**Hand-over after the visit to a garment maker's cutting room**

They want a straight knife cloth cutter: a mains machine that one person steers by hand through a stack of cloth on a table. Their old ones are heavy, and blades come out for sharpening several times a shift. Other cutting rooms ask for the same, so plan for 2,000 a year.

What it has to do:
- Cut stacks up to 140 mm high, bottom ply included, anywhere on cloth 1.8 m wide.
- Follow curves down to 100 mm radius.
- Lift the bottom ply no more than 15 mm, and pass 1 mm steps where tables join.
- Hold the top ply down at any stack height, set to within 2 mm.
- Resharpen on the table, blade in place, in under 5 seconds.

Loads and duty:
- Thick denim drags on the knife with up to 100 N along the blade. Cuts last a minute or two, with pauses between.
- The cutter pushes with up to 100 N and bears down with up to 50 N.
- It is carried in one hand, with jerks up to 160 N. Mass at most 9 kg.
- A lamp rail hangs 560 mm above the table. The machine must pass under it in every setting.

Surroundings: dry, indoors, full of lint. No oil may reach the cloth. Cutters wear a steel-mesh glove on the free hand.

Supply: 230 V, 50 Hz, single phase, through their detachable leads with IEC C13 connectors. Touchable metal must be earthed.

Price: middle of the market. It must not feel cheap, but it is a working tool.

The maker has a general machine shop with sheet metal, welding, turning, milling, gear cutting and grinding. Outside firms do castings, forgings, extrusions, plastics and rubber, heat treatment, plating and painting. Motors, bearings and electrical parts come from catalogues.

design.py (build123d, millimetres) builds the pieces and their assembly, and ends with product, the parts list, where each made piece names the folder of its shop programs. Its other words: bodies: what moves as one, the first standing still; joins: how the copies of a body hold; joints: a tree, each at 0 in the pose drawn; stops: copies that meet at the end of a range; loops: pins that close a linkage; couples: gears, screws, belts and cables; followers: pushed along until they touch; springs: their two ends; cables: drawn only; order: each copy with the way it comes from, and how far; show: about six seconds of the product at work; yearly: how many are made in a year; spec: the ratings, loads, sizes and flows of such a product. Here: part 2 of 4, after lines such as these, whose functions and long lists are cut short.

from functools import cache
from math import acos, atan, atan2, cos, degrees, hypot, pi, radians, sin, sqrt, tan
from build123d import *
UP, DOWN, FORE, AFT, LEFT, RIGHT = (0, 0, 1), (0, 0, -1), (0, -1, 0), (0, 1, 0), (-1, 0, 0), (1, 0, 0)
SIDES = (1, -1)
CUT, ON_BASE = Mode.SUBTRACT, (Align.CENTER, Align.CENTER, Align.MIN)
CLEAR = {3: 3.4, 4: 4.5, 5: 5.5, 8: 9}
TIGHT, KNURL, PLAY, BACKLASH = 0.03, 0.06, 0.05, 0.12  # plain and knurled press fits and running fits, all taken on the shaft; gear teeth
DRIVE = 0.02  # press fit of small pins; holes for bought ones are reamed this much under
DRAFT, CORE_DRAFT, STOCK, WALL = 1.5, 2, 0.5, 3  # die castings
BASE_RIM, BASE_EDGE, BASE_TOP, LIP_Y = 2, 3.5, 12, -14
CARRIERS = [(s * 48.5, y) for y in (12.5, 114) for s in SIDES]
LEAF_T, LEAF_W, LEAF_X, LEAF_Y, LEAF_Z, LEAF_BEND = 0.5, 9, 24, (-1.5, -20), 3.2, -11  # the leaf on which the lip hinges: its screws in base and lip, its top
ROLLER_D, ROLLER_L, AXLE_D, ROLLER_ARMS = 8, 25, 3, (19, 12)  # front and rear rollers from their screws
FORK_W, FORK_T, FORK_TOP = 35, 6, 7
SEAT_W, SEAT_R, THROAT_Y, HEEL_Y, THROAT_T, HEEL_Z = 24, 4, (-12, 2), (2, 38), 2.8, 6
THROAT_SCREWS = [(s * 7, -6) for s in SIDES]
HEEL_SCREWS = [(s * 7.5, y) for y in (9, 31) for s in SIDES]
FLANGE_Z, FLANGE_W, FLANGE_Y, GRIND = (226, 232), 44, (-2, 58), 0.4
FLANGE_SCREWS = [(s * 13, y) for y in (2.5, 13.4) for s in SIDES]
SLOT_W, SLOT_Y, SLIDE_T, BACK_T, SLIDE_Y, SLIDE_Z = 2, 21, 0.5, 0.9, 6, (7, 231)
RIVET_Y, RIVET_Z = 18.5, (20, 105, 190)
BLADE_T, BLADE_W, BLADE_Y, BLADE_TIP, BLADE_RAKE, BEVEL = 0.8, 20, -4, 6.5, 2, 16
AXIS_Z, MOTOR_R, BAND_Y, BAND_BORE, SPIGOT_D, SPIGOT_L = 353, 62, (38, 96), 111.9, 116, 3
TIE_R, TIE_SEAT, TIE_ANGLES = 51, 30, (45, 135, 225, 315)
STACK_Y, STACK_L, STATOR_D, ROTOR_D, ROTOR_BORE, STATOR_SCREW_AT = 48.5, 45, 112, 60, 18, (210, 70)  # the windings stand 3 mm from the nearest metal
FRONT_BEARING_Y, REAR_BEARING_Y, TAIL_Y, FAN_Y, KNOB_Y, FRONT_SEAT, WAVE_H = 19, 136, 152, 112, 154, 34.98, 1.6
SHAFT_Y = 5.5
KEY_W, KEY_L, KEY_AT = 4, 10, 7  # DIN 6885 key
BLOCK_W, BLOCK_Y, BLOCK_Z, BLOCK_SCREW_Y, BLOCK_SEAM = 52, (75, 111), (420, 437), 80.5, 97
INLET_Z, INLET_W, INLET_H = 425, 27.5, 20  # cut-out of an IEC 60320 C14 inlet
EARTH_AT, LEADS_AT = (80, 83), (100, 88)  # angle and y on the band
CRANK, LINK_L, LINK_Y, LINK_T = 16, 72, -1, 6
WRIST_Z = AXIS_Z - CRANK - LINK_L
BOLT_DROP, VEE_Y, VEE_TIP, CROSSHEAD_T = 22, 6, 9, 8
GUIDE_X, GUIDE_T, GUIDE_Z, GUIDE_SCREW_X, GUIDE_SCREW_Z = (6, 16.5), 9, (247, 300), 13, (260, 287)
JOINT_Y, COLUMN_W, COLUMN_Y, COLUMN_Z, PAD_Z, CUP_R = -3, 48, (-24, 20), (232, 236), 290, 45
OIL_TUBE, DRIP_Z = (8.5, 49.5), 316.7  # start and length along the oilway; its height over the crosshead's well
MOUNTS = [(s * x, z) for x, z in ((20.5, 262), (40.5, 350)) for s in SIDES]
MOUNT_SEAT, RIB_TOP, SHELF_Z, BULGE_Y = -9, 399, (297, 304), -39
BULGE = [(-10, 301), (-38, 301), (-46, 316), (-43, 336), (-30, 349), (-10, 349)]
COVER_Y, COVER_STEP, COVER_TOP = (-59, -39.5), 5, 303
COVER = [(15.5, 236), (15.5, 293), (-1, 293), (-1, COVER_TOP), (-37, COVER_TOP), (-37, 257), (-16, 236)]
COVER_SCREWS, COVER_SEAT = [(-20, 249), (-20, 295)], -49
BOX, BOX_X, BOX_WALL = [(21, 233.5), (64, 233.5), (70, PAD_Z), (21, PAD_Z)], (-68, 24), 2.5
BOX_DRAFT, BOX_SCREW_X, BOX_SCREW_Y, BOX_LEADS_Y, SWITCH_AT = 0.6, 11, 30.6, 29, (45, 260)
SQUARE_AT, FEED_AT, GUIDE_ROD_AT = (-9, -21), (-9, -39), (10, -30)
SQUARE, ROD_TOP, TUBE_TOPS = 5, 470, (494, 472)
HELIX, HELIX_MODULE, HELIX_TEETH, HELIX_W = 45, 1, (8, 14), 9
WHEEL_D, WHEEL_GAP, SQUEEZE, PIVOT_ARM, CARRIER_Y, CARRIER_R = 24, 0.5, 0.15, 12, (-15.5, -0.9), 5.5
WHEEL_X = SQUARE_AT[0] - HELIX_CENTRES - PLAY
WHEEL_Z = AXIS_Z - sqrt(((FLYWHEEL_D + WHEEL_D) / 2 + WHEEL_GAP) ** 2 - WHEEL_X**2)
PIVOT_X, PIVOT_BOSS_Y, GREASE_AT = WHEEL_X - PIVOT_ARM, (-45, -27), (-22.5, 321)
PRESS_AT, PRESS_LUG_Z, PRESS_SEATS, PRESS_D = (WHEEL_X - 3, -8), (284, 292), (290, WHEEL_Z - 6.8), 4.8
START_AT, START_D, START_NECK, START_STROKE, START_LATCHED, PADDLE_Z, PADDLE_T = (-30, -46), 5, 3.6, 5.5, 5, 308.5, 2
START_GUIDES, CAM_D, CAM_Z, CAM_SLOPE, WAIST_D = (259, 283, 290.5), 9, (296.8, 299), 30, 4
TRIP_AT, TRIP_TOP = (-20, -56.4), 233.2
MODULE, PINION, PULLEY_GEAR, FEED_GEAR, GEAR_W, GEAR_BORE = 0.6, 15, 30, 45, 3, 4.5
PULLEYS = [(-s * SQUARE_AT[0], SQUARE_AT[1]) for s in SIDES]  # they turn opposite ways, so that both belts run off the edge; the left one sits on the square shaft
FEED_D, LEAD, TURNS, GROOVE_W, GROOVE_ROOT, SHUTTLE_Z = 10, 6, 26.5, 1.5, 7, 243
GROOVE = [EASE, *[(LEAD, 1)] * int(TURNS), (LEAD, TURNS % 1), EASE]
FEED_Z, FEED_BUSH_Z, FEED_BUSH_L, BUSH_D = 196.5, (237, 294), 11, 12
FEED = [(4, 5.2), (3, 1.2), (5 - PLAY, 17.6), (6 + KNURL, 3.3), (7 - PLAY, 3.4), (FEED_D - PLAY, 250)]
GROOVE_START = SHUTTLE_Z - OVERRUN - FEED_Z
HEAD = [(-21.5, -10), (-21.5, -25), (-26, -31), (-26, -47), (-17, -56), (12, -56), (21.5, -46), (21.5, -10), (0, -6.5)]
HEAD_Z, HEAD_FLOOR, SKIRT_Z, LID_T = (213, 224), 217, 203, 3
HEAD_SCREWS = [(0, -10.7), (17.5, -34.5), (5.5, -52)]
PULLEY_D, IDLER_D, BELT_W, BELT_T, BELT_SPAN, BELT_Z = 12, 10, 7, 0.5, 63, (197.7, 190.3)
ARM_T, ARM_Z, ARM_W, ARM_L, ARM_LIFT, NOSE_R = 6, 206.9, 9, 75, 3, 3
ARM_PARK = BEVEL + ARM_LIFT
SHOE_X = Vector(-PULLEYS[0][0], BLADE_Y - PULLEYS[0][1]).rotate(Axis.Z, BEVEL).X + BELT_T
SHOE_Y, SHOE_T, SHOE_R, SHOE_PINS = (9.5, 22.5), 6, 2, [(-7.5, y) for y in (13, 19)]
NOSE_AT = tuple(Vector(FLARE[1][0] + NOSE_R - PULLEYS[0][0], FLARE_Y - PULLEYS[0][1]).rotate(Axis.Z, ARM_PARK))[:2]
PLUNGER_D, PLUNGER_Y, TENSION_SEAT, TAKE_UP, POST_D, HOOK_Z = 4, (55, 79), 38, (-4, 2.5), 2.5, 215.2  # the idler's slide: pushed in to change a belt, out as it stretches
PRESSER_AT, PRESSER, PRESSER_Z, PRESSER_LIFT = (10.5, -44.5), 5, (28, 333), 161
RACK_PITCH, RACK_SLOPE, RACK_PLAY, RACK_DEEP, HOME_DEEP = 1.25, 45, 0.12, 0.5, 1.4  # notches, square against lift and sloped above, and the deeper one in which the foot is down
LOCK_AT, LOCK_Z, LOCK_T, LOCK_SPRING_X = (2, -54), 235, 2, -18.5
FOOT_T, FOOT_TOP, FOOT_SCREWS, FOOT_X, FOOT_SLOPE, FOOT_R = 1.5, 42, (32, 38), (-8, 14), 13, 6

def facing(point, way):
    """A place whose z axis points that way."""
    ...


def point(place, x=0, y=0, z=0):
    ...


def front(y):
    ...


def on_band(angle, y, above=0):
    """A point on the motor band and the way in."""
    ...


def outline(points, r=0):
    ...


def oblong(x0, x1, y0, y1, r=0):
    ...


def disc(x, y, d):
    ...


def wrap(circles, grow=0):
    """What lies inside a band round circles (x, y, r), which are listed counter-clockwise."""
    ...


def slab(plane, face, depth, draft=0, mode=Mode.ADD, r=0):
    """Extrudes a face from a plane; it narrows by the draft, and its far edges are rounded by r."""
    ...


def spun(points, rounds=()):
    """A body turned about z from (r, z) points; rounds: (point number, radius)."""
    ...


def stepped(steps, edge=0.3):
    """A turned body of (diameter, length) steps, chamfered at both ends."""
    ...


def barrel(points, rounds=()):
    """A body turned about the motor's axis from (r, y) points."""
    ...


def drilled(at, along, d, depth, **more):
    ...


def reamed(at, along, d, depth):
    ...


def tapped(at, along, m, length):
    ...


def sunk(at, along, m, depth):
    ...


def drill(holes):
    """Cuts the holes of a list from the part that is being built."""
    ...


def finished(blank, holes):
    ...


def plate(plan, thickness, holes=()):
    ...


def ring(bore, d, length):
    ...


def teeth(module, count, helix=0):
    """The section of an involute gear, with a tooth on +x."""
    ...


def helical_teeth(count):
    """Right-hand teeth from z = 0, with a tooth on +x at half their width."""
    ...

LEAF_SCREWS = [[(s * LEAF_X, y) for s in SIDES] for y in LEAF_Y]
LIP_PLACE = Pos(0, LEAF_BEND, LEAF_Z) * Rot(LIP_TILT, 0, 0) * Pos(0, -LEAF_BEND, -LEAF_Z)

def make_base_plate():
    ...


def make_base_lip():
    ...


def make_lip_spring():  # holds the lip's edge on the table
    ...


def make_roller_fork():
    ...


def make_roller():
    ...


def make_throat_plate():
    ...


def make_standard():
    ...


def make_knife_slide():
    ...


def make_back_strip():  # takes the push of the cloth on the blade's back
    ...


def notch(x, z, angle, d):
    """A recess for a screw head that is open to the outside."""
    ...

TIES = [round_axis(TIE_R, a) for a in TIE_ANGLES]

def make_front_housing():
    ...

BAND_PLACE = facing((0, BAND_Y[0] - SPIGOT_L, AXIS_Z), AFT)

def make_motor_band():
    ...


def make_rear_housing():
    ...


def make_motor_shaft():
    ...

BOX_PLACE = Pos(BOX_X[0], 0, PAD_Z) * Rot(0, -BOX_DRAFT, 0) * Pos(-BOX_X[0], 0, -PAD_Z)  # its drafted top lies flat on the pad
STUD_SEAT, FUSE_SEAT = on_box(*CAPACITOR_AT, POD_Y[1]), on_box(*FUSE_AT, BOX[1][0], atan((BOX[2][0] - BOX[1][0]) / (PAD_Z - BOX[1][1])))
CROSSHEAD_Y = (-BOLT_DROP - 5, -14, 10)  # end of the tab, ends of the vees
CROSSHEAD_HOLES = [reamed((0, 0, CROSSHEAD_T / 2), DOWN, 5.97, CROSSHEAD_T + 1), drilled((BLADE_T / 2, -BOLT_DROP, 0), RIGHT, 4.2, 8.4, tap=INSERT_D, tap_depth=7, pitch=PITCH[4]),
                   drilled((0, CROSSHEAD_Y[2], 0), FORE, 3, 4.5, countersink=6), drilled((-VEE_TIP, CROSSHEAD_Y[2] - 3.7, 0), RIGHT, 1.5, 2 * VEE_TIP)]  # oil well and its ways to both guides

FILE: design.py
def crosshead_plan():
    tab, low, top = CROSSHEAD_Y
    with BuildSketch() as plan:
        Polygon((-VEE_TIP + 0.5, top), (-VEE_TIP + 0.5, low), (BLADE_T / 2, low), (BLADE_T / 2, tab), (5.5, tab), (5.5, low), (VEE_TIP - 0.5, low), (VEE_TIP - 0.5, top), align=None)
        fillet(plan.vertices().filter_by(lambda v: abs(v.Y - low) < 0.1 and abs(v.X) < 6), 1.6)
    return plan.sketch

def make_crosshead():
    with BuildPart() as crosshead:
        extrude(crosshead_plan(), CROSSHEAD_T / 2, both=True)
        slab(front(CROSSHEAD_Y[2]), outline([(VEE_TIP, 0), (0, VEE_TIP), (-VEE_TIP, 0), (0, -VEE_TIP)]), 40, mode=Mode.INTERSECT)
        drill(CROSSHEAD_HOLES)
    return crosshead.part


GUIDE_L, GUIDE_ROOT = GUIDE_Z[1] - GUIDE_Z[0], VEE_TIP + 0.03
GUIDE_HOLES = [drilled((GUIDE_SCREW_X, -GUIDE_T / 2, z - sum(GUIDE_Z) / 2), AFT, CLEAR[4], GUIDE_T + 2) for z in GUIDE_SCREW_Z]


def make_guide():
    with BuildPart() as guide:
        with BuildSketch():
            add(oblong(*GUIDE_X, -GUIDE_T / 2, GUIDE_T / 2))
            Polygon((GUIDE_ROOT, 0), (0, GUIDE_ROOT), (0, -GUIDE_ROOT), align=None, mode=CUT)
        extrude(amount=GUIDE_L / 2, both=True)
        drill(GUIDE_HOLES)
    return guide.part


def make_oil_tube():  # its wick drips in the crosshead's well
    return ring(2, 3, OIL_TUBE[1])


# ---------------------------------------------------------------- sharpener

PART_Y = JOINT_Y + STOCK
SHUTTLE_BOSS_Y, LUG_Y = -52, -45.7


def rib(wall):
    """The upright rib under the three tubes, or with a wall the room in it."""
    lean = 0.9
    with BuildPart() as body:
        with BuildSketch(Plane.XY.offset(COLUMN_Z[1] - 5)):
            for (x, y), r in ((FEED_AT, 8.6 - wall), (GUIDE_ROD_AT, 7.6 - wall)):
                with Locations((x, y)):
                    Circle(r)
                Polygon((x - r, y), (x + r, y), (x + r + lean, PART_Y), (x - r - lean, PART_Y), align=None)
            add(oblong(FEED_AT[0], GUIDE_ROD_AT[0], -33.5 + wall, PART_Y))
        extrude(amount=RIB_TOP)
        slab(front(PART_Y), oblong(-30, 30, COLUMN_Z[1] + 1.8 * wall, RIB_TOP + 0.6 - 1.8 * wall), 50, 1, Mode.INTERSECT)
    return body.part


@cache
def sharpener_room():
    with BuildPart() as room:
        add(barrel([(0, -19), (38.8, -19), (41.5, PART_Y), (0, PART_Y)], [(1, 2)]))
        slab(front(PART_Y), oblong(-20.8, 20.8, 241.6, 340, 2.5), PART_Y + 21, CORE_DRAFT, r=1.2)
        slab(front(PART_Y), offset(outline(BULGE, 6), -WALL, mode=Mode.PRIVATE), PART_Y + 36, 1, r=1.5)
        slab(front(PART_Y), oblong(-24, -5, SHELF_Z[1] - 1, 334), PART_Y + 33, 1)
        for x, z in MOUNTS:
            slab(front(-25), disc(x, z, 14.5), -25, CORE_DRAFT, CUT)
        add(rib(2.4))
        slab(front(-50), oblong(-19, 19, RIB_TOP - 7.5, 410), -50, 1, CUT)
        slab(front(-50), oblong(-25, 25, SHELF_Z[0] - 0.3, SHELF_Z[1] + 0.3), -38.5, 1, CUT)
        slab(front(PART_Y), oblong(SQUARE_AT[0] - 9.4, SQUARE_AT[0] + 9.4, SHELF_Z[0] - 4.3, SHELF_Z[0] + 0.3, 1), PART_Y - SQUARE_AT[1] + 9, 1)  # clears the lugs of the gear's circlip
        slab(front(-40), disc(PIVOT_X, WHEEL_Z, 11.5), -40 - PIVOT_BOSS_Y[1], CORE_DRAFT, CUT)
        slab(front(-40), disc(*GREASE_AT, 8.5), -7, CORE_DRAFT, CUT)
    return room.part


@cache
def sharpener_casting():
    with BuildPart() as column:
        slab(front(PART_Y), oblong(-COLUMN_W / 2, COLUMN_W / 2, COLUMN_Z[1], 340), PART_Y - COLUMN_Y[0], 1)
        fillet(column.faces().sort_by(Axis.Y)[0].edges().filter_by(Axis.Z), 2)
    with BuildPart() as housing:
        add(barrel([(0, -22), (42, -22), (CUP_R, PART_Y), (0, PART_Y)], [(1, 3)]))
        add(column.part)
        add(rib(0))
        slab(front(PART_Y), outline(BULGE, 6), PART_Y - BULGE_Y, 1)
        slab(front(PART_Y), oblong(PRESS_AT[0] - 6, -22, *PRESS_LUG_Z, 1.5), 11.5, 1)  # seats the press spring
        slab(front(BULGE_Y + 1), disc(PIVOT_X, WHEEL_Z, 10.5), BULGE_Y + 1 - PIVOT_BOSS_Y[0], DRAFT)
        slab(front(PART_Y), oblong(LOCK_SPRING_X, -15, COLUMN_Z[1] + 0.5, LOCK_Z + 4), PART_Y - FEED_AT[1], 1)  # webs the boss of the lock spring to the rib
        for x, z, d, end in [*[(x, z, 9, COVER_SEAT) for x, z in COVER_SCREWS], (FEED_AT[0], SHUTTLE_Z + 0.3, 13, SHUTTLE_BOSS_Y), (LOCK_SPRING_X, LOCK_Z, 9.5, LUG_Y)]:
            slab(front(PART_Y), disc(x, z, d), PART_Y - end, 1)
        add(sharpener_room(), mode=CUT)
        for x, z in MOUNTS:
            slab(front(-50), notch(x, z, 0 if x > 0 else 180, 9), -50 - MOUNT_SEAT, 1, CUT)
        for x, z, y, d, depth in ((FEED_AT[0], SHUTTLE_Z, SHUTTLE_BOSS_Y, 6, 10), (PIVOT_X, WHEEL_Z, PIVOT_BOSS_Y[0], 5.6, 18), (LOCK_SPRING_X, LOCK_Z, LUG_Y, 4.8, 9)):
            slab(front(y), disc(x, z, d), -depth, DRAFT, CUT)
    return housing.part


SHARPENER_HOLES = [*[drilled((x, JOINT_Y, z), FORE, 4.2, 8) for x, z in MOUNTS], *[tapped((x, COVER_SEAT, z), AFT, 4, 9) for x, z in COVER_SCREWS],  # close holes place the tyre within 0.1
                   reamed((PIVOT_X, PIVOT_BOSS_Y[0], WHEEL_Z), AFT, 6, 18), reamed((FEED_AT[0], SHUTTLE_BOSS_Y, SHUTTLE_Z), AFT, 6.5, 11),
                   drilled((LOCK_SPRING_X, LUG_Y, LOCK_Z), AFT, 5, 9.5), tapped((GREASE_AT[0], BULGE_Y, GREASE_AT[1]), AFT, 4, 7.5),
                   drilled((*PRESS_AT, PRESS_LUG_Z[0]), UP, 5, 23, tap=6, tap_depth=11),
                   *[reamed((x, y, RIB_TOP + 0.5), DOWN, round(d + PLAY, 2), 9) for (x, y), d in ((FEED_AT, 13), (SQUARE_AT, 10), (GUIDE_ROD_AT, 10))],
                   *[reamed((x, y, COLUMN_Z[0]), UP, d, 75) for (x, y), d in ((FEED_AT, BUSH_D), (SQUARE_AT, BUSH_D), (GUIDE_ROD_AT, 6))],
                   drilled((0, JOINT_Y - 0.5, COLUMN_Z[1]), UP, 5, 9)]  # the last lets the blade's edge pass


def make_sharpener_housing():
    with BuildPart() as housing:
        add(sharpener_casting())
        split(bisect_by=front(JOINT_Y))
        drill(SHARPENER_HOLES)
        with Locations(facing((*FEED_AT, RIB_TOP - 9.5), DOWN)):  # the drill's point under the tall tube
            Cone(6.45, 3.45, 1.8, align=ON_BASE, mode=CUT)
    return housing.part


def cover_front(wall):
    """What lies before the cover's stepped face."""
    step = [(-45, 320), (-45, 279 - wall), (-4 + wall, 279 - wall), (-1.5 + wall, 296), (-1.5 + wall, 320)]
    with BuildPart() as scoop:
        with BuildSketch(front(COVER_Y[0] + COVER_STEP + wall)) as floor:
            Polygon(*step, align=None)
            fillet(floor.vertices().sort_by_distance((*step[2], 0))[0], 9)
        extrude(amount=COVER_STEP + 0.5, taper=-35)
    return scoop.part


@cache
def cover_room():
    with BuildPart() as room:
        slab(front(COVER_Y[1]), offset(outline(COVER), -2.5, kind=Kind.INTERSECTION, mode=Mode.PRIVATE), COVER_Y[1] - COVER_Y[0] - 2.5, CORE_DRAFT)
        add(cover_front(2.5), mode=CUT)
        for x, z in COVER_SCREWS:
            slab(front(COVER_Y[0]), disc(x, z, 11), COVER_Y[0] - COVER_SEAT, 3, CUT)
        for pad, depth in ((oblong(-1.5, 16, 230, 243.5), 20), (oblong(3, 16, 286, 296), 20), (oblong(-40, START_AT[0] + 4.5, *START_GUIDES[1:]), 20), (oblong(-40, START_AT[0] + 4.5, 240, START_GUIDES[0]), 20),
                           (disc(FEED_AT[0], SHUTTLE_Z, 13), 7)):
            slab(front(COVER_Y[0]), pad, -depth, CORE_DRAFT, CUT)
        slab(front(COVER_Y[1]), oblong(-42, START_AT[0] + 5.3, START_GUIDES[2] - 0.3, 310), COVER_Y[1] - START_AT[1] + 5, CORE_DRAFT)  # for the start cam and the carrier lever
        x, y = FEED_AT
        slab(Plane.XY.offset(230), outline([(x - 9.5, COVER_Y[1]), (x - 8.5, y - 9.5), (x + 8.5, y - 9.5), (x + 9.5, COVER_Y[1])]), 80)  # clears the rib
        for x, z, d, end in ((FEED_AT[0], SHUTTLE_Z, 13.6, SHUTTLE_BOSS_Y - 0.5), (LOCK_SPRING_X, LOCK_Z, 9.5, LUG_Y - 0.5), *[(x, z, 9.4, COVER_SEAT) for x, z in COVER_SCREWS]):
            slab(front(COVER_Y[1]), disc(x, z, d), COVER_Y[1] - end, CORE_DRAFT)
        slab(front(COVER_Y[1]), oblong(FEED_AT[0] - 5.5, FEED_AT[0] + 5.5, 230, SHUTTLE_Z), COVER_Y[1] - SHUTTLE_BOSS_Y + 0.5, CORE_DRAFT)
        slab(front(COVER_SEAT), disc(*COVER_SCREWS[0], 4.3), COVER_SEAT - COVER_Y[0], DRAFT)
    return room.part


@cache
def cover_casting():
    with BuildPart() as cover:
        slab(front(COVER_Y[1]), outline(COVER, 2), COVER_Y[1] - COVER_Y[0], DRAFT)
        fillet(cover.faces().sort_by(Axis.Y)[0].edges(), 1)
        add(cover_front(0), mode=CUT)
        add(cover_room(), mode=CUT)
    return cover.part


COVER_FACES = (COVER_Y[0], COVER_Y[0] + COVER_STEP)

COVER_HOLES = [*[sunk((x, y, z), AFT, 4, 12) for (x, z), y in zip(COVER_SCREWS, COVER_FACES)], tapped((FEED_AT[0], COVER_Y[0], SHUTTLE_Z), AFT, 8, 9),
               tapped((*LOCK_AT, COLUMN_Z[1]), UP, 4, 9), reamed((*START_AT, START_GUIDES[2]), DOWN, START_D + PLAY, 45), drilled((*PRESSER_AT, COLUMN_Z[1]), UP, PRESSER, 60)]


def make_front_cover():
    with BuildPart() as cover:
        add(cover_casting())
        drill(COVER_HOLES)
        with BuildSketch(Plane.XY.offset(230)), Locations(PRESSER_AT):
            Rectangle(PRESSER + 0.15, PRESSER + 0.15)
        extrude(amount=70, mode=CUT)
    return cover.part


TUBE_Z = RIB_TOP - 7


def make_tall_tube():
    return ring(11, 13, TUBE_TOPS[0] - TUBE_Z)


def make_short_tube():
    return ring(8, 10, TUBE_TOPS[1] - TUBE_Z)


def make_tube_cap():
    return spun([(6.35, 0), (8, 0), (7.7, 14), (0, 14), (0, 12), (6.15, 12)], [(2, 1)])  # stretched over its tube, and pulled off to oil the feed screw


CARRIER_L = CARRIER_Y[1] - CARRIER_Y[0]
CARRIER_BORES = [(0, 7.97), (-PIVOT_ARM, 6)]  # a sintered bush 6 x 8, and the pivot
CARRIER_HOLES = [drilled((PRESS_AT[0] - WHEEL_X, -8, CARRIER_Y[1] - PRESS_AT[1]), AFT, PRESS_D + 0.3, PRESS_SEATS[1] - WHEEL_Z + 8)]


def carrier_plan():
    return wrap([(0, 0, CARRIER_R), (-PIVOT_ARM, 0, 4.7), (-6, -6.5, 1.5), (0, -6.5, 1.5)])

def make_wheel_carrier():
    with BuildPart() as carrier:
        extrude(carrier_plan(), CARRIER_L)
        for x, d in CARRIER_BORES:
            with Locations((x, 0)):
                Hole(d / 2)
        drill(CARRIER_HOLES)
    return carrier.part


LEVER_T, LEVER_FLATS, LEVER_NOSE_R = 2, 4, 2.5
PIVOT = [(5.97, PIVOT_BOSS_Y[1] - PIVOT_BOSS_Y[0] + LEVER_T + 0.1), (8, CARRIER_Y[0] - PIVOT_BOSS_Y[1] - 0.1), (6 + KNURL, CARRIER_L - 0.3)]
PIVOT_HOLES = [tapped((0, 0, 0), UP, 3, 7)]


def make_carrier_pivot():
    with BuildPart() as pivot:
        add(stepped(PIVOT))
        for s in SIDES:
            slab(Plane.XY, oblong(s * (LEVER_FLATS + 0.9) / 2, s * 4, -4, 4), LEVER_T - 0.1, mode=CUT)
        drill(PIVOT_HOLES)
    return pivot.part


def lever_plan():
    nose = (START_AT[0] - CAM_D / 2 - LEVER_NOSE_R - PIVOT_X, CAM_Z[1] - 0.1 - WHEEL_Z)
    with BuildSketch() as plan:
        Circle(5)
        add(oblong(-3.5, 0.8, nose[1], 0))
        with Locations(nose):
            Circle(LEVER_NOSE_R)
        with BuildSketch(mode=CUT):
            Circle(3.05)
            Rectangle(LEVER_FLATS + 1, 8, mode=Mode.INTERSECT)
    return plan.sketch


def make_carrier_lever():
    return plate(lever_plan(), LEVER_T)


START_Z, START_CLIP_Z = LOCK_Z + LOCK_T / 2 + 0.3, START_GUIDES[1] - 0.3
START_NOSE, START_BARB, NECK_L = 2.8, START_LATCHED - LOCK_T - 0.3, 3
START_ROD = [(START_D, START_BARB), (START_NECK, NECK_L), (START_D, START_CLIP_Z - START_Z - START_BARB - NECK_L), (3.2, 0.65), (START_D, CAM_Z[0] - START_CLIP_Z - 0.65),
             (WAIST_D + DRIVE, PADDLE_Z - CAM_Z[0]), (3 + DRIVE, PADDLE_T)]


def make_start_rod():  # its nose leads into the lock lever's hole
    with BuildPart() as rod:
        add(stepped(START_ROD))
        add(spun([(START_NOSE / 2, 0), (3, 0), (3, (3 - START_NOSE / 2) / tan(radians(30)))]), mode=CUT)
    return rod.part


def make_start_cam():
    top = WAIST_D / 2 + 0.4
    rise = CAM_Z[1] - CAM_Z[0] + (CAM_D / 2 - top) / tan(radians(CAM_SLOPE))
    return spun([(WAIST_D / 2, 0), (CAM_D / 2, 0), (CAM_D / 2, CAM_Z[1] - CAM_Z[0]), (top, rise), (WAIST_D / 2, rise)])


PADDLE_HOLES = [reamed((0, 0, PADDLE_T), DOWN, 3, PADDLE_T + 1)]


def paddle_plan():
    """Its back edge lies along the housing, which keeps it from turning."""
    back = BULGE_Y - START_AT[1] - 0.3
    return outline([(-12, -9), (9, -9), (9, back), (-3.8, back), (-3.8, -2), (-12, -2)], 2)


def make_start_paddle():
    return plate(paddle_plan(), PADDLE_T, PADDLE_HOLES)


SPINDLE_Y = SQUARE_AT[1] - HELIX_W / 2
SPINDLE = [(HELIX_MODULE * (HELIX_TEETH[0] / cos(radians(HELIX)) + 2), HELIX_W), (7.8, CARRIER_Y[0] - SPINDLE_Y - HELIX_W - 0.3), (6 - 0.02, CARRIER_L + 0.7), (5 + KNURL, 9.5)]
WHEEL_Y, WHEEL_HUB_D, TYRE_Z, TYRE_W = CARRIER_Y[1] + 0.4, 18, 1.5, 8


def make_wheel_spindle():
    with BuildPart() as spindle:
        add(stepped(SPINDLE))
        split(bisect_by=Plane.XY.offset(HELIX_W))
        add(helical_teeth(HELIX_TEETH[0]))
    return spindle.part


def make_wheel_hub():
    with BuildPart() as hub:
        add(stepped([(10, TYRE_Z), (WHEEL_HUB_D, TYRE_W), (WHEEL_HUB_D + 2, 1)]))
        Hole(2.5)
    return hub.part


def make_wheel_tyre():  # moulded on its hub, so that it runs true
    return ring(WHEEL_HUB_D, WHEEL_D, TYRE_W)


SLEEVE_Z = SHELF_Z[0] - 2.3
SLEEVE_TEETH = WHEEL_Z - HELIX_W / 2 - SLEEVE_Z
SLEEVE = [(10 - PLAY, 1), (9.6, 1.1), (10 - PLAY, 8.5), (14, SLEEVE_TEETH - 10.6), (HELIX_MODULE * (HELIX_TEETH[1] / cos(radians(HELIX)) + 2), HELIX_W)]
SLEEVE_RELIEF = (7.5, 15)  # diameter, and where it begins above the square
GEAR_BUSH, FEED_BUSH_HOLES = [(BUSH_D + TIGHT, 7.3), (15, 1)], [drilled((0, -BUSH_D / 2, SHUTTLE_Z - FEED_BUSH_Z[0]), AFT, 6.8, 4.5)]


def bored(steps, bore):
    with BuildPart() as piece:
        add(stepped(steps, 0.2))
        Hole(bore / 2)
    return piece.part


def make_gear_bush():  # steel, for the bronze gear; greased with the teeth
    return bored(GEAR_BUSH, 10)


def feed_bush_blank():
    return bored([(BUSH_D + TIGHT, FEED_BUSH_L)], FEED_D)


def make_feed_bush():  # the shuttle passes through the lower one
    return finished(feed_bush_blank(), FEED_BUSH_HOLES)


def make_drive_gear():  # the square shaft slides through it
    with BuildPart() as gear:
        add(stepped(SLEEVE))
        split(bisect_by=Plane.XY.offset(SLEEVE_TEETH), keep=Keep.BOTTOM)
        add(Pos(0, 0, SLEEVE_TEETH) * helical_teeth(HELIX_TEETH[1]))
        slab(Plane.XY.offset(SLEEVE_RELIEF[1]), disc(0, 0, SLEEVE_RELIEF[0]), 20, mode=CUT)
        Box(SQUARE + 0.1, SQUARE + 0.1, 60, mode=CUT)
    return gear.part


PULLEY_Z, PULLEY_BORE, PULLEY_L, GEAR_Z, LID_TOP = [z - 1 for z in BELT_Z], 3, BELT_W + 2, HEAD_FLOOR + 0.2, HEAD_Z[1] + LID_T
PULLEY_ENDS = [[(PULLEY_BORE + KNURL, PULLEY_L), (4 - PLAY, GEAR_Z - z - PULLEY_L)] for z in PULLEY_Z]
PULLEY_SHAFT = [*PULLEY_ENDS[0], (GEAR_BORE + KNURL, GEAR_W), (6.5, HEAD_Z[1] - GEAR_Z - GEAR_W - 0.2), (4 - PLAY, LID_T + 0.2)]
SQUARE_END = [*PULLEY_ENDS[1], (GEAR_BORE + KNURL, LID_TOP + 0.2 - GEAR_Z), (SQUARE * 1.5, ROD_TOP - LID_TOP - 0.2)]


def make_pulley_shaft():
    return stepped(PULLEY_SHAFT)


def make_square_shaft():
    with BuildPart() as shaft:
        add(stepped(SQUARE_END))
        Box(SQUARE, SQUARE, 600, mode=Mode.INTERSECT)
    return shaft.part


GUIDE_ROD = [(4, 3.3), (3, 1.2), (4.5 - 0.02, 1.6), (6 - PLAY, ROD_TOP - LID_TOP)]  # a nut holds it in the lid


def make_guide_rod():
    return stepped(GUIDE_ROD, 0.5)


@cache
def groove_run(lead, turns, left):
    with BuildPart() as run:
        with BuildLine() as path:
            Helix(lead, lead * turns, FEED_D / 2, lefthand=left)
        with BuildSketch(Plane.XZ):
            add(oblong(GROOVE_ROOT / 2 - 0.04 * left, FEED_D / 2 + 0.5 + 0.3 * left, -GROOVE_W / 2, GROOVE_W / 2))
        sweep(path=path.line, is_frenet=True)
    return run.part


def make_feed_screw():
    """A right and a left hand groove cross and join at both ends, so that the shuttle reverses by itself."""
    with BuildPart() as screw:
        add(stepped(FEED, 0.5))
        for hand in SIDES:
            start = Pos(0, 0, GROOVE_START)
            for lead, turns in GROOVE:
                add(start * groove_run(lead, turns, hand < 0), mode=CUT)
                start *= Location((0, 0, lead * turns), hand * 360 * turns)
    return screw.part


SHUTTLE_D, SHUTTLE_L, TONGUE_T, TONGUE_R, TONGUE_L, HOLLOW_D = 6.5, 8.9, 1.3, 10, 2.8, 8
SHUTTLE_FACE, LEAD_ANGLE = FEED_D / 2 + 0.1, degrees(atan(2 * LEAD / pi / (FEED_D + GROOVE_ROOT)))
SHUTTLE_HOLLOW = SHUTTLE_L + SHUTTLE_FACE - GROOVE_ROOT / 2 - 0.15


def tongue_plan():
    """Pointed like a boat, and twice as long as the gap where the grooves cross."""
    with BuildSketch() as plan:
        add(disc(0, TONGUE_T / 2 - TONGUE_R, 2 * TONGUE_R))
        add(disc(0, TONGUE_R - TONGUE_T / 2, 2 * TONGUE_R), mode=Mode.INTERSECT)
    return plan.sketch


def make_shuttle():
    with BuildPart() as shuttle:
        slab(Plane.XY.offset(SHUTTLE_L), tongue_plan(), TONGUE_L)
        slab(Plane.XY, disc(0, 0, 8), SHUTTLE_L)
        slab(Plane.XY, disc(0, 0, SHUTTLE_D - PLAY), SHUTTLE_L + TONGUE_L, mode=Mode.INTERSECT)
        slab(front(1), disc(0, SHUTTLE_HOLLOW + HOLLOW_D / 2, HOLLOW_D), 2, mode=CUT)
    return shuttle.part


def presser_window():
    return oblong(PRESSER_AT[0] - 3.5, PRESSER_AT[0] + 3.5, PRESSER_AT[1] - 3.5, PRESSER_AT[1] + 3.5, 1.2)


HEAD_RIM = Plane.XY.offset(HEAD_Z[1] + STOCK)
HEAD_H = HEAD_Z[1] + STOCK - HEAD_Z[0]


@cache
def head_room():
    with BuildPart() as room:
        slab(HEAD_RIM, offset(outline(HEAD, 4), -2, mode=Mode.PRIVATE), HEAD_FLOOR - HEAD_Z[1] - STOCK, CORE_DRAFT, r=0.8)
        for boss in (oblong(5.2, 24, -56, -39, 2), *[disc(x, y, 7.5) for x, y in HEAD_SCREWS]):
            slab(Plane.XY.offset(HEAD_Z[0]), boss, HEAD_H + 1, CORE_DRAFT, CUT)
        slab(Plane.XY.offset(HEAD_Z[0]), disc(*FEED_AT, 10), 7.3, CORE_DRAFT, CUT)
        slab(HEAD_RIM, presser_window(), -HEAD_H, CORE_DRAFT)
        for (x, y), d, depth in ((FEED_AT, 4.8, HEAD_Z[1] + STOCK - SKIRT_Z), *[(at, 7.5, HEAD_H) for at in PULLEYS], *[(at, 2.5, 7.5) for at in HEAD_SCREWS]):
            slab(HEAD_RIM, disc(x, y, d), -depth, DRAFT)
    return room.part


@cache
def head_casting():
    with BuildPart() as head:
        slab(HEAD_RIM, outline(HEAD, 4), -HEAD_H, DRAFT)
        skirt = [(-25.5, -33), (-25.5, -46.7), (-16.7, -55.5), (2, -55.5), (2, -33)]
        slab(Plane.XY.offset(HEAD_Z[0]), outline(skirt, 4), SKIRT_Z - HEAD_Z[0], DRAFT)
        slab(Plane.XY.offset(SKIRT_Z), offset(outline(skirt, 4), -2.4, mode=Mode.PRIVATE), HEAD_Z[0] - SKIRT_Z, 3, CUT, 0.8)
        slab(Plane.XY.offset(HEAD_Z[0]), disc(*FEED_AT, 10), SKIRT_Z - HEAD_Z[0], 3)
        add(head_room(), mode=CUT)
    return head.part


HEAD_BORES = [(*FEED_AT, 5), *[(x, y, 8) for x, y in PULLEYS]]


def make_sharpener_head():  # its gear room is packed with grease, which feeds the bushes
    with BuildPart() as head:
        add(head_casting())
        split(bisect_by=Plane.XY.offset(HEAD_Z[1]), keep=Keep.BOTTOM)
        for x, y, d in HEAD_BORES:
            slab(Plane.XY.offset(SKIRT_Z), disc(x, y, d), 25, mode=CUT)
        drill([tapped((x, y, HEAD_Z[1]), DOWN, 3, 7) for x, y in HEAD_SCREWS])
    return head.part


GEAR_LID_HOLES = [*[sunk((x, y, LID_T), DOWN, 3, LID_T + 2) for x, y in HEAD_SCREWS], tapped((*TRIP_AT, LID_T), DOWN, 4, LID_T + 2),
                  *[reamed((x, y, LID_T), DOWN, d, LID_T + 1) for (x, y), d in ((FEED_AT, 7), (SQUARE_AT, 4.6), (PULLEYS[0], 4), (GUIDE_ROD_AT, 4.5))]]


def gear_lid_plan():
    with BuildSketch() as plan:
        add(outline(HEAD, 4))
        add(wrap([(*TRIP_AT, 4), (TRIP_AT[0] + 3, TRIP_AT[1] + 7, 6)]))  # carries the trip screw
        add(presser_window(), mode=CUT)
    return plan.sketch


def make_gear_lid():
    return plate(gear_lid_plan(), LID_T, GEAR_LID_HOLES)


def spur(count, width, bore):
    with BuildPart() as gear:
        extrude(teeth(MODULE, count), width, dir=UP)
        Hole(bore / 2)
    return gear.part


PINION_W = GEAR_W + 0.5


def make_pinion():
    return spur(PINION, PINION_W, GEAR_BORE)


def make_pulley_gear():
    return spur(PULLEY_GEAR, GEAR_W, GEAR_BORE)


def make_feed_gear():
    return spur(FEED_GEAR, GEAR_W, 6)


BUSH_Z = ARM_Z - 1
ARM_BUSH = [(14, 1), (8.035, HEAD_FLOOR - ARM_Z)]
RIM_T, TRACK, IDLER_BORE = 0.8, BELT_W + 0.4, 7.97
PULLEY, IDLER = ([(d + 2, RIM_T), (d, TRACK), (d + 2, RIM_T)] for d in (PULLEY_D, IDLER_D))


def make_arm_bush():
    return bored(ARM_BUSH, 4)


def make_belt_pulley():
    return bored(PULLEY, PULLEY_BORE)


def make_idler():  # takes a sintered bush 4 x 8
    return bored(IDLER, IDLER_BORE)


SHOE_HOLES = [reamed((x, y, SHOE_T), DOWN, 3 - DRIVE, SHOE_T + 1) for x, y in SHOE_PINS]
ARM_HOLES = [*SHOE_HOLES, reamed((0, 0, ARM_T), DOWN, 8.07, ARM_T + 1), reamed((0, ARM_L, ARM_T / 2), FORE, PLUNGER_D + 0.03, ARM_L - TENSION_SEAT - 1)]


def arm_plan():
    with BuildSketch() as plan:
        add(wrap([(0, 0, 7.5), (0, SHOE_PINS[1][1] + 5, ARM_W / 2), *[(x, y, 3) for x, y in SHOE_PINS[::-1]]]))
        add(oblong(-ARM_W / 2, ARM_W / 2, 0, ARM_L, 1.5))
        add(wrap([(*NOSE_AT, NOSE_R), (0, NOSE_AT[1], 4)]))  # rides up the standard's flare
    return plan.sketch


def arm_slot():
    with BuildSketch() as slot, Locations((0, BELT_SPAN + sum(TAKE_UP) / 2)):
        SlotCenterToCenter(TAKE_UP[1] - TAKE_UP[0], POST_D + 0.08, rotation=90)
    return slot.sketch


def make_belt_arm():
    with BuildPart() as arm:
        extrude(arm_plan(), ARM_T)
        slab(Plane.XY, arm_slot(), ARM_T, mode=CUT)
        drill(ARM_HOLES)
    return arm.part


def shoe_plan(stock=0):
    return oblong(SHOE_X - stock, -4, *SHOE_Y, SHOE_R)


def make_shoe():  # backs the belt at the edge, and sets the bevel
    return plate(shoe_plan(), SHOE_T, SHOE_HOLES)


PLUNGER = [(PLUNGER_D, PLUNGER_Y[1] - PLUNGER_Y[0])]
PLUNGER_HOLES = [reamed((0, -PLUNGER_D / 2, BELT_SPAN - PLUNGER_Y[0]), AFT, POST_D, PLUNGER_D + 1)]


def make_idler_slide():
    return finished(stepped(PLUNGER, 0.5), PLUNGER_HOLES)


POST_Z = [z - 3.05 for z in BELT_Z]


def post(k):
    """Clip groove, journal, collar, the shank that is pressed through the slide, and a groove for the arm spring."""
    return [(4 - 0.02, 1.3), (3.2, 0.65), (4 - 0.02, 8.25), (6, ARM_Z - POST_Z[k] - 10.3), (POST_D + DRIVE, HOOK_Z - ARM_Z - 0.4), (1.8, 1), (POST_D + DRIVE, 1)]


def make_short_post():
    return stepped(post(0))


def make_long_post():
    return stepped(post(1))


# ---------------------------------------------------------------- presser foot

HOME = LOCK_Z - LOCK_T / 2 - PRESSER_Z[0]  # at the pawl's underside
RACK = [HOME - RACK_PITCH * k for k in range(1, int(PRESSER_LIFT / RACK_PITCH) + 1)]
PRESSER_L = PRESSER_Z[1] - PRESSER_Z[0]
PRESSER_HOLES = [*[tapped((0, -PRESSER / 2, z - PRESSER_Z[0]), AFT, 3, 6.5) for z in FOOT_SCREWS], tapped((0, 0, PRESSER_L), DOWN, 3, 7)]


def nick(y, z, depth):
    """A notch in a face that looks toward -y; its lower side is square and takes the lift."""
    top = z + RACK_PLAY + (depth + 0.1) * tan(radians(RACK_SLOPE))
    return outline([(y - 0.1, z - RACK_PLAY), (y + depth, z - RACK_PLAY), (y + depth, z + RACK_PLAY), (y - 0.1, top)])


def make_presser_rod():
    notches = [nick(-PRESSER / 2, HOME, HOME_DEEP), *[nick(-PRESSER / 2, z, RACK_DEEP) for z in RACK]]
    with BuildPart() as rod:
        with BuildSketch(Plane.YZ):
            add(oblong(-PRESSER / 2, PRESSER / 2, 0, PRESSER_L))
            add(notches, mode=CUT)
        extrude(amount=PRESSER / 2, both=True)
        drill(PRESSER_HOLES)
    return rod.part


def make_rod_knob():
    return spun([(0, -6), (1.1, -6), (1.5, -5.6), (1.5, -1.2), (1.15, -1.2), (1.15, 0), (5, 0), (5, 9), (0, 9)], [(6, 1.5), (7, 3.5)])


FOOT_Y, SOLE_Y, TOE_Y, FOOT_SLOT = PRESSER_AT[1] - PRESSER / 2, -8, 21, 7.4
SOLE_Z = BASE_TOP + FOOT_T - FOOT_R * (1 / cos(radians(FOOT_SLOPE)) - 1)
FOOT_LINE = [(FOOT_Y, FOOT_TOP), *[(y, SOLE_Z + abs(y - SOLE_Y) * tan(radians(FOOT_SLOPE))) for y in (FOOT_Y, SOLE_Y, TOE_Y)]]  # its inner face
FOOT_HOLES = [drilled((PRESSER_AT[0], FOOT_Y - FOOT_T, z), AFT, CLEAR[3], 3) for z in FOOT_SCREWS]
FORK_Y = BLADE_Y - 12


def make_presser_foot():
    with BuildPart() as foot:
        with BuildSketch(Plane.YZ.offset(FOOT_X[0])):
            with BuildLine():
                FilletPolyline(*FOOT_LINE, radius=FOOT_R)
                offset(amount=FOOT_T, side=Side.RIGHT)
            make_face()
        extrude(amount=FOOT_X[1] - FOOT_X[0], dir=RIGHT)
        slab(Plane.XY, oblong(-FOOT_SLOT / 2, FOOT_SLOT / 2, FORK_Y, 40, 3), 25, mode=CUT)
        drill(FOOT_HOLES)
    return foot.part


LOCK_HOLES = [reamed((0, 0, LOCK_T), DOWN, 5.1, LOCK_T + 1)]
LOCK_TIP, LOCK_TAIL, PAWL_X = FOOT_Y + HOME_DEEP - LOCK_AT[1], 3, (7.5, 12)
LOCK_TRIPPED, LOCK_RAISED, LOCK_THROW = 1.8, 6, 12  # it frees the start rod; it lies in the rack and bars that rod; it frees the foot
LATCH_D, LATCH_SHIFT = 5.9, 1.1
LATCH_AT = Vector(START_AT[0] - LOCK_AT[0], START_AT[1] - LOCK_AT[1])
LATCH_AT = tuple(LATCH_AT.rotate(Axis.Z, degrees(LATCH_SHIFT / LATCH_AT.length)))[:2]

def lock_plan():
    finger, (x, y) = LOCK_SPRING_X - LOCK_AT[0], LATCH_AT
    with BuildSketch() as plan:
        add(outline([(x - 4, -1.5), (-12, -1.5), (-6, -4.5), (PAWL_X[1], -4.5), (PAWL_X[1], LOCK_TIP), (PAWL_X[0], LOCK_TIP), (5, 4.5), (-4, 4.5), (-7, LOCK_TAIL),
                     (x + 4, LOCK_TAIL), (x + 4, y), (x - 4, y)], 0.8))
        add(oblong(finger - 1, finger + 1, 0, LOCK_TAIL + 1.8, 0.6))  # seats the spring
        with Locations(LATCH_AT):
            Circle(LATCH_D / 2 + 2)
            Circle(LATCH_D / 2, mode=CUT)
    return plan.sketch


def make_lock_lever():
    rise = 3 * tan(radians(RACK_SLOPE))
    with BuildPart() as lever:
        extrude(lock_plan(), LOCK_T, dir=UP)
        slab(Plane.YZ.offset(4), Pos(LOCK_TIP, 0.05) * outline([(-3, rise), (1, rise), (1, -rise / 3)]), 10, mode=CUT)  # the pawl's edge, flat below
        drill(LOCK_HOLES)
    return lever.part


LOCK_SCREW = [(8, 2.5), (5 - PLAY, 2.35), (3, 1.4), (4, 5.1)]


def make_lock_screw():
    with BuildPart() as screw:
        add(stepped(LOCK_SCREW))
        Box(10, 1, 2.4, mode=CUT)
    return screw.part


# ---------------------------------------------------------------- bought parts

@cache
def screw(kind, m, length):
    head = {"ISO4762": [(0.75 * m + 0.5, 0), (0.75 * m + 0.5, m), (0, m)], "ISO7380": [(0.95 * m, 0), (0.95 * m, 0.1 * m), (0.75 * m, 0.35 * m), (0.4 * m, 0.55 * m), (0, 0.55 * m)],
            "ISO7380-2": [(1.17 * m, 0), (1.17 * m, 0.2 * m), (0.85 * m, 0.2 * m), (0.4 * m, 0.55 * m), (0, 0.55 * m)], "ISO10642": [(1.12 * m, 0), (0, 0)], "ISO4026": [(0, 0)]}[kind]
    with BuildPart() as piece:
        add(spun([(0, -length), (0.39 * m, -length), (m / 2, 0.12 * m - length), (m / 2, -0.62 * m if kind == "ISO10642" else 0), *head]))
        with BuildSketch(Plane.XY.offset(head[-1][1])):
            RegularPolygon(0.3 * m, 6, major_radius=False)
        extrude(amount=-0.4 * m, mode=CUT)
    return piece.part

@cache
def nut(m, flats, height):
    with BuildPart() as piece:
        with BuildSketch():
            RegularPolygon(flats / 2, 6, major_radius=False)
            Circle(m / 2, mode=CUT)
        extrude(amount=height)
    return piece.part


def make_stator():
    with BuildPart() as stator:
        with BuildSketch():
            Circle(STATOR_D / 2)
            Rectangle(104, 104, mode=Mode.INTERSECT)  # the flats pass air and leads
            Circle(ROTOR_D / 2 + 0.4, mode=CUT)
            with PolarLocations(TIE_R, 4, TIE_ANGLES[0]):
                Circle(3.5, mode=CUT)
        extrude(amount=STACK_L)
    return stator.part


def make_windings():
    return spun([(32, 0), (43, 0), (43, 13), (32, 13)], [(2, 4), (3, 4)])


def make_key():
    with BuildPart() as key:
        with BuildSketch():
            SlotOverall(KEY_L, KEY_W)
        extrude(amount=KEY_W)
    return key.part


def bearing_rings(bore, d, width):
    r, gap = (bore + d) / 4, 0.05
    with BuildPart() as inner:
        add(ring(bore, 2 * r - width / 4, width))
        with Locations((0, 0, width / 2)):
            Torus(r, width / 4)
    with BuildPart() as outer:
        add(ring(2 * r - width / 4 + 2 * gap, d, width))
        with Locations((0, 0, width / 2)):
            Torus(r, width / 4 + gap, mode=CUT)
    return inner.part, outer.part


def make_wave_washer():
    wave = (WAVE_H - 0.4) / 2
    rims = [Edge.make_spline([(r * cos(a), r * sin(a), wave + wave * cos(3 * a)) for a in map(radians, range(0, 360, 10))], periodic=True) for r in (13.2, 15.8)]
    with BuildPart() as washer:
        extrude(Face.make_surface_from_curves(*rims), 0.4, dir=UP)
    return washer.part


def make_spring_washer():
    with BuildPart() as washer:
        add(ring(4.6, 7.6, 0.9))
        with Locations(Location((3.8, 0, 0.45), (30, 0, 0))):
            Box(3.8, 0.28, 3.6, mode=CUT)
    return washer.part


def make_wrist_pin():
    return spun([(0, 0), (2.68, 0), (3, 1.2), (3, 18), (0, 18)], [(3, 0.48)])


def make_trip_screw():
    with BuildPart() as piece:
        add(screw("ISO4026", 4, 10))
        add(spun([(0.5, -10), (2.5, -10), (2.5, -8)]), mode=CUT)
    return piece.part


BELT_PATH = [(0, 0, PULLEY_D / 2), (0, BELT_SPAN, IDLER_D / 2), (SHOE_X + SHOE_R, SHOE_Y[1] - SHOE_R, SHOE_R), (SHOE_X + SHOE_R, SHOE_Y[0] + SHOE_R, SHOE_R)]


def make_belt():
    with BuildPart() as belt:
        slab(Plane.XY, wrap(BELT_PATH, BELT_T), BELT_W)
        slab(Plane.XY, wrap(BELT_PATH), BELT_W, mode=CUT)
    return belt.part


def make_capacitor():
    return stepped([(8, 10), (36, 75)], 0.8)


def make_fuse_holder():
    with BuildPart() as holder:
        add(stepped([(3, 5), (10, 15), (12, 10), (14.5, 10)], 0.5))
        with Locations((5.2, 0, 9)):
            Box(0.6, 4, 10)
        with Locations((0, 0, 40)):
            Box(8, 1.2, 3, mode=CUT)
    return holder.part


INLET_PINS = [(7, -2), (-7, -2), (0, 2)]  # live, neutral, earth


def make_inlet():
    with BuildPart() as inlet:
        slab(Plane.XY, oblong(-15.5, 15.5, -12, 12, 2), 3)
        slab(Plane.XY, oblong(0.2 - INLET_W / 2, INLET_W / 2 - 0.2, 0.2 - INLET_H / 2, INLET_H / 2 - 0.2, 2.3), -16)
        slab(Plane.XY.offset(3), outline([(-12.3, -8.3), (12.3, -8.3), (12.3, 3.3), (7.3, 8.3), (-7.3, 8.3), (-12.3, 3.3)]), -16.5, mode=CUT)
        with Locations([(x, y, -14) for x, y in INLET_PINS]):
            Box(2, 4, 15.5, align=ON_BASE)
        with Locations([(x, y, -16) for x, y in INLET_PINS]):
            Box(0.8, 6.3, 16)
        for s in SIDES:
            slab(front(4), outline([(s * (INLET_W / 2 + x), z) for x, z in ((-0.5, -2.1), (1, -2.1), (-0.5, -9))]), 8)
    return inlet.part


SWITCH_PIVOT, SWITCH_THROW, SWITCH_TAGS = 7.8, 20, [(x, y) for x in (-9.5, 0) for y in (-5.25, 5.25)]


def make_switch_body():
    with BuildPart() as switch:
        slab(Plane.XY, oblong(-14.5, 14.5, -9.5, 9.5), -20)
        slab(Plane.XY, disc(0, 0, 12), 9)
        slab(Plane.XY.offset(3), disc(0, 0, 8.8), 9, mode=CUT)
        slab(Plane.XY, oblong(5.15, 7, -0.9, 0.9), 9, mode=CUT)
        with Locations([(x, y, -24) for x, y in SWITCH_TAGS]):
            Box(0.8, 6.3, 8)
    return switch.part


def make_switch_lever():
    with BuildPart() as lever:
        with Locations(Location((0, 0, SWITCH_PIVOT), (0, -SWITCH_THROW / 2, 0))):
            Sphere(4.35)
            Cone(1.7, 2.3, 20, align=ON_BASE)
            with Locations((0, 0, 20)):
                Sphere(2.4)
    return lever.part


def make_oil_cup():
    return spun([(0.9, -5), (2, -5), (2, 0), (3.2, 0), (3.2, 7), (3.4, 7), (3.4, 8), (0, 9), (0, 7), (2.4, 7), (2.4, 1), (0.9, 1)])


def bush(d, length):
    """Lines a hole for the leads, squeezed by a tenth of its wall and more; its flange stands on z = 0."""
    return spun([(d / 2 - 1, -length), (d / 2 + 0.15, -length), (d / 2 + 0.15, 0), (d / 2 + 1, 0), (d / 2 + 1, 1), (d / 2 - 1, 1)])


def make_earth_tag():
    with BuildPart() as tag:
        slab(Plane.XY, disc(0, 0, 7), 0.3)
        slab(Plane.XY, oblong(0, 14, -1.75, 1.75, 1.7), 0.3)
        for hole in (disc(0, 0, 4.3), disc(12.25, 0, 1.6)):
            slab(Plane.XY, hole, 0.3, mode=CUT)
    return tag.part


# ---------------------------------------------------------------- assembly

def axial(y):
    return facing((0, y, AXIS_Z), AFT)


def arm_place(k):
    return Pos(*PULLEYS[k]) * Rot(0, 0, -SIDES[k] * ARM_PARK)


def on_arm(k, z, height):
    """The place of a flat piece that is turned over on the left arm."""
    return arm_place(k) * Pos(0, 0, z + k * height) * Rot(0, 180 * k, 0)


def meshing(centre, count, driver):
    """The turn that puts a gap of a wheel opposite the teeth of its driver on the square shaft."""
    toward = Vector(centre[0] - SQUARE_AT[0], centre[1] - SQUARE_AT[1]).get_signed_angle(Vector(RIGHT))
    return Rot(0, 0, toward + 180 + (toward * driver + 180) / count)


FORKS = [Pos(x, y, FORK_TOP - FORK_T) * Rot(0, 0, 180 * (y < 50)) * Pos(0, ROLLER_ARMS[y > 50]) for x, y in CARRIERS]
ROLLERS = [point(fork, z=FORK_T / 2) for fork in FORKS]
SWITCH = BOX_PLACE * facing((BOX_X[1] - BOX_WALL, *SWITCH_AT), RIGHT)
LID_PLACE = BOX_PLACE * Plane.YZ.offset(BOX_X[0] - 2).location
SLEEVE_PLACE = Pos(*SQUARE_AT) * Rot(0, 0, 180 / HELIX_TEETH[1])
HOOKS = [tuple(Vector(point(arm_place(k), 0, BELT_SPAN, HOOK_Z)) - Vector(s * POST_D / 2, 0, 0)) for k, s in enumerate(SIDES)]
HOOK_GAP = HOOKS[0][0] - HOOKS[1][0]
ALONG_ARM = [arm_place(k) * facing((0, 0, ARM_Z + ARM_T / 2), AFT) for k in (0, 1)]
RETURN_SEATS = (START_GUIDES[0] - 0.3, START_CLIP_Z)
LOCK_SPRING = [(LOCK_SPRING_X, y, LOCK_Z) for y in (LUG_Y + 9.5, LOCK_AT[1] + LOCK_TAIL)]
outward = lambda spot: facing(spot[0], tuple(-v for v in spot[1]))
EARTH, LEADS, STATOR_SCREW = (outward(on_band(*at)) for at in (EARTH_AT, LEADS_AT, STATOR_SCREW_AT))  # the paint is masked under the earth tag
EARTH_TAG = EARTH * Rot(0, 0, 40)
INLET = facing((0, BLOCK_Y[1], INLET_Z), AFT) * Rot(0, 0, 180)
STUD_PLACE, FUSE = BOX_PLACE * STUD_SEAT, BOX_PLACE * FUSE_SEAT
CAPACITOR = STUD_PLACE * facing((0, 0, 10 - BOX_WALL), DOWN)
BLADE_SEAT = facing((-BLADE_T / 2, VEE_Y, WRIST_Z - BOLT_DROP), LEFT)
PLASTIC_SEATS = [*[facing((s * BOX_SCREW_X, BOX_SCREW_Y, PAD_Z - BOX_WALL), DOWN) for s in SIDES], Pos(0, BLOCK_SCREW_Y, BLOCK_Z[1])]
SLEEVES = [(s * 1.6, AXIS_Z - 53.5) for s in SIDES[::-1]]  # the mains leads pass the laminations in them
ON_WASHER, ON_SPRING_WASHER = Pos(0, 0, 0.8), Pos(0, 0, 0.9)

if __name__ == "__main__":
    fork, roller, slide, guide, windings, spring_washer = make_roller_fork(), make_roller(), make_knife_slide(), make_guide(), make_windings(), make_spring_washer()
    front_bearing, rear_bearing, crank_bearing = bearing_rings(15, 35, 11), bearing_rings(12, 32, 10), bearing_rings(8, 19, LINK_T)
    short_tube, arm, idler, belt, shoe, idler_slide = make_short_tube(), make_belt_arm(), make_idler(), make_belt(), make_shoe(), make_idler_slide()
    feed_bush, arm_bush, pulley, pulley_gear = make_feed_bush(), make_arm_bush(), make_belt_pulley(), make_pulley_gear()
    assembly = Compound(children=[
        Pos() * make_base_plate(),  # Base plate-1
        LIP_PLACE * make_base_lip(),  # Base lip-1
        Pos() * make_lip_spring(),  # Lip spring-1
        *[place * facing((x, y, LEAF_Z - LEAF_T), DOWN) * screw("ISO7380", 3, 5) for place, spots in zip((Pos(), LIP_PLACE), LEAF_SCREWS) for x, y in spots],  # Lip screw
        *[place * fork for place in FORKS],  # Roller fork
        *[facing((x - ROLLER_L / 2, y, z), RIGHT) * roller for x, y, z in ROLLERS],  # Roller
        *[facing((x - FORK_W / 2, y, z), RIGHT) * stepped([(AXLE_D, FORK_W)]) for x, y, z in ROLLERS],  # Roller axle
        *[Pos(x, y, BASE_TOP) * screw("ISO10642", 5, 10) for x, y in CARRIERS],  # Fork screw
        Pos(0, 0, BASE_TOP - THROAT_T) * make_throat_plate(),  # Throat plate-1
        *[Pos(x, y, BASE_TOP) * screw("ISO10642", 3, 8) for x, y in THROAT_SCREWS],  # Throat screw
        Pos() * make_standard(),  # Standard-1
        *[facing((x, y, BASE_RIM), DOWN) * screw("ISO10642", 4, 10) for x, y in HEEL_SCREWS],  # Heel screw
        *[Plane.YZ.offset(x).location * slide for x in (-SLOT_W / 2, SLOT_W / 2 - SLIDE_T)],  # Knife slide
        Plane.YZ.offset(-BACK_T / 2).location * make_back_strip(),  # Back strip-1
        *[facing((-3, RIVET_Y, z), RIGHT) * ring(1.2, 2, 6) for z in RIVET_Z],  # Slide pin
        *[facing((x, y, FLANGE_Z[0]), DOWN) * screw("ISO4762", 5, 14) for x, y in FLANGE_SCREWS],  # Standard screw
        Pos() * make_front_housing(),  # Front housing-1
        BAND_PLACE * make_motor_band(),  # Motor band-1
        Pos() * make_rear_housing(),  # Rear housing-1
        *[facing((x, TIE_SEAT, z), FORE) * screw("ISO4762", 5, 80) for x, z in TIES],  # Tie screw
        axial(STACK_Y) * make_stator(),  # Motor stator-1
        STATOR_SCREW * screw("ISO4026", 5, 6),  # Stator screw-1
        *[facing((0, y, AXIS_Z), way) * windings for y, way in ((STACK_Y, FORE), (STACK_Y + STACK_L, AFT))],  # Motor winding
        axial(STACK_Y) * ring(ROTOR_BORE, ROTOR_D, STACK_L),  # Motor rotor-1
        *[facing((x, STACK_Y - 2, z), AFT) * ring(2.3, 3, STACK_L + 4) for x, z in SLEEVES],  # Lead sleeve
        axial(SHAFT_Y) * Rot(0, 0, 180) * make_motor_shaft(),  # Motor shaft-1
        axial(FRONT_BEARING_Y) * front_bearing[0],  # Front bearing inner-1
        axial(FRONT_BEARING_Y) * front_bearing[1],  # Front bearing outer-1
        axial(REAR_BEARING_Y) * rear_bearing[0],  # Rear bearing inner-1
        axial(REAR_BEARING_Y) * rear_bearing[1],  # Rear bearing outer-1
        axial(REAR_BEARING_Y + 10) * make_wave_washer(),  # Wave washer-1
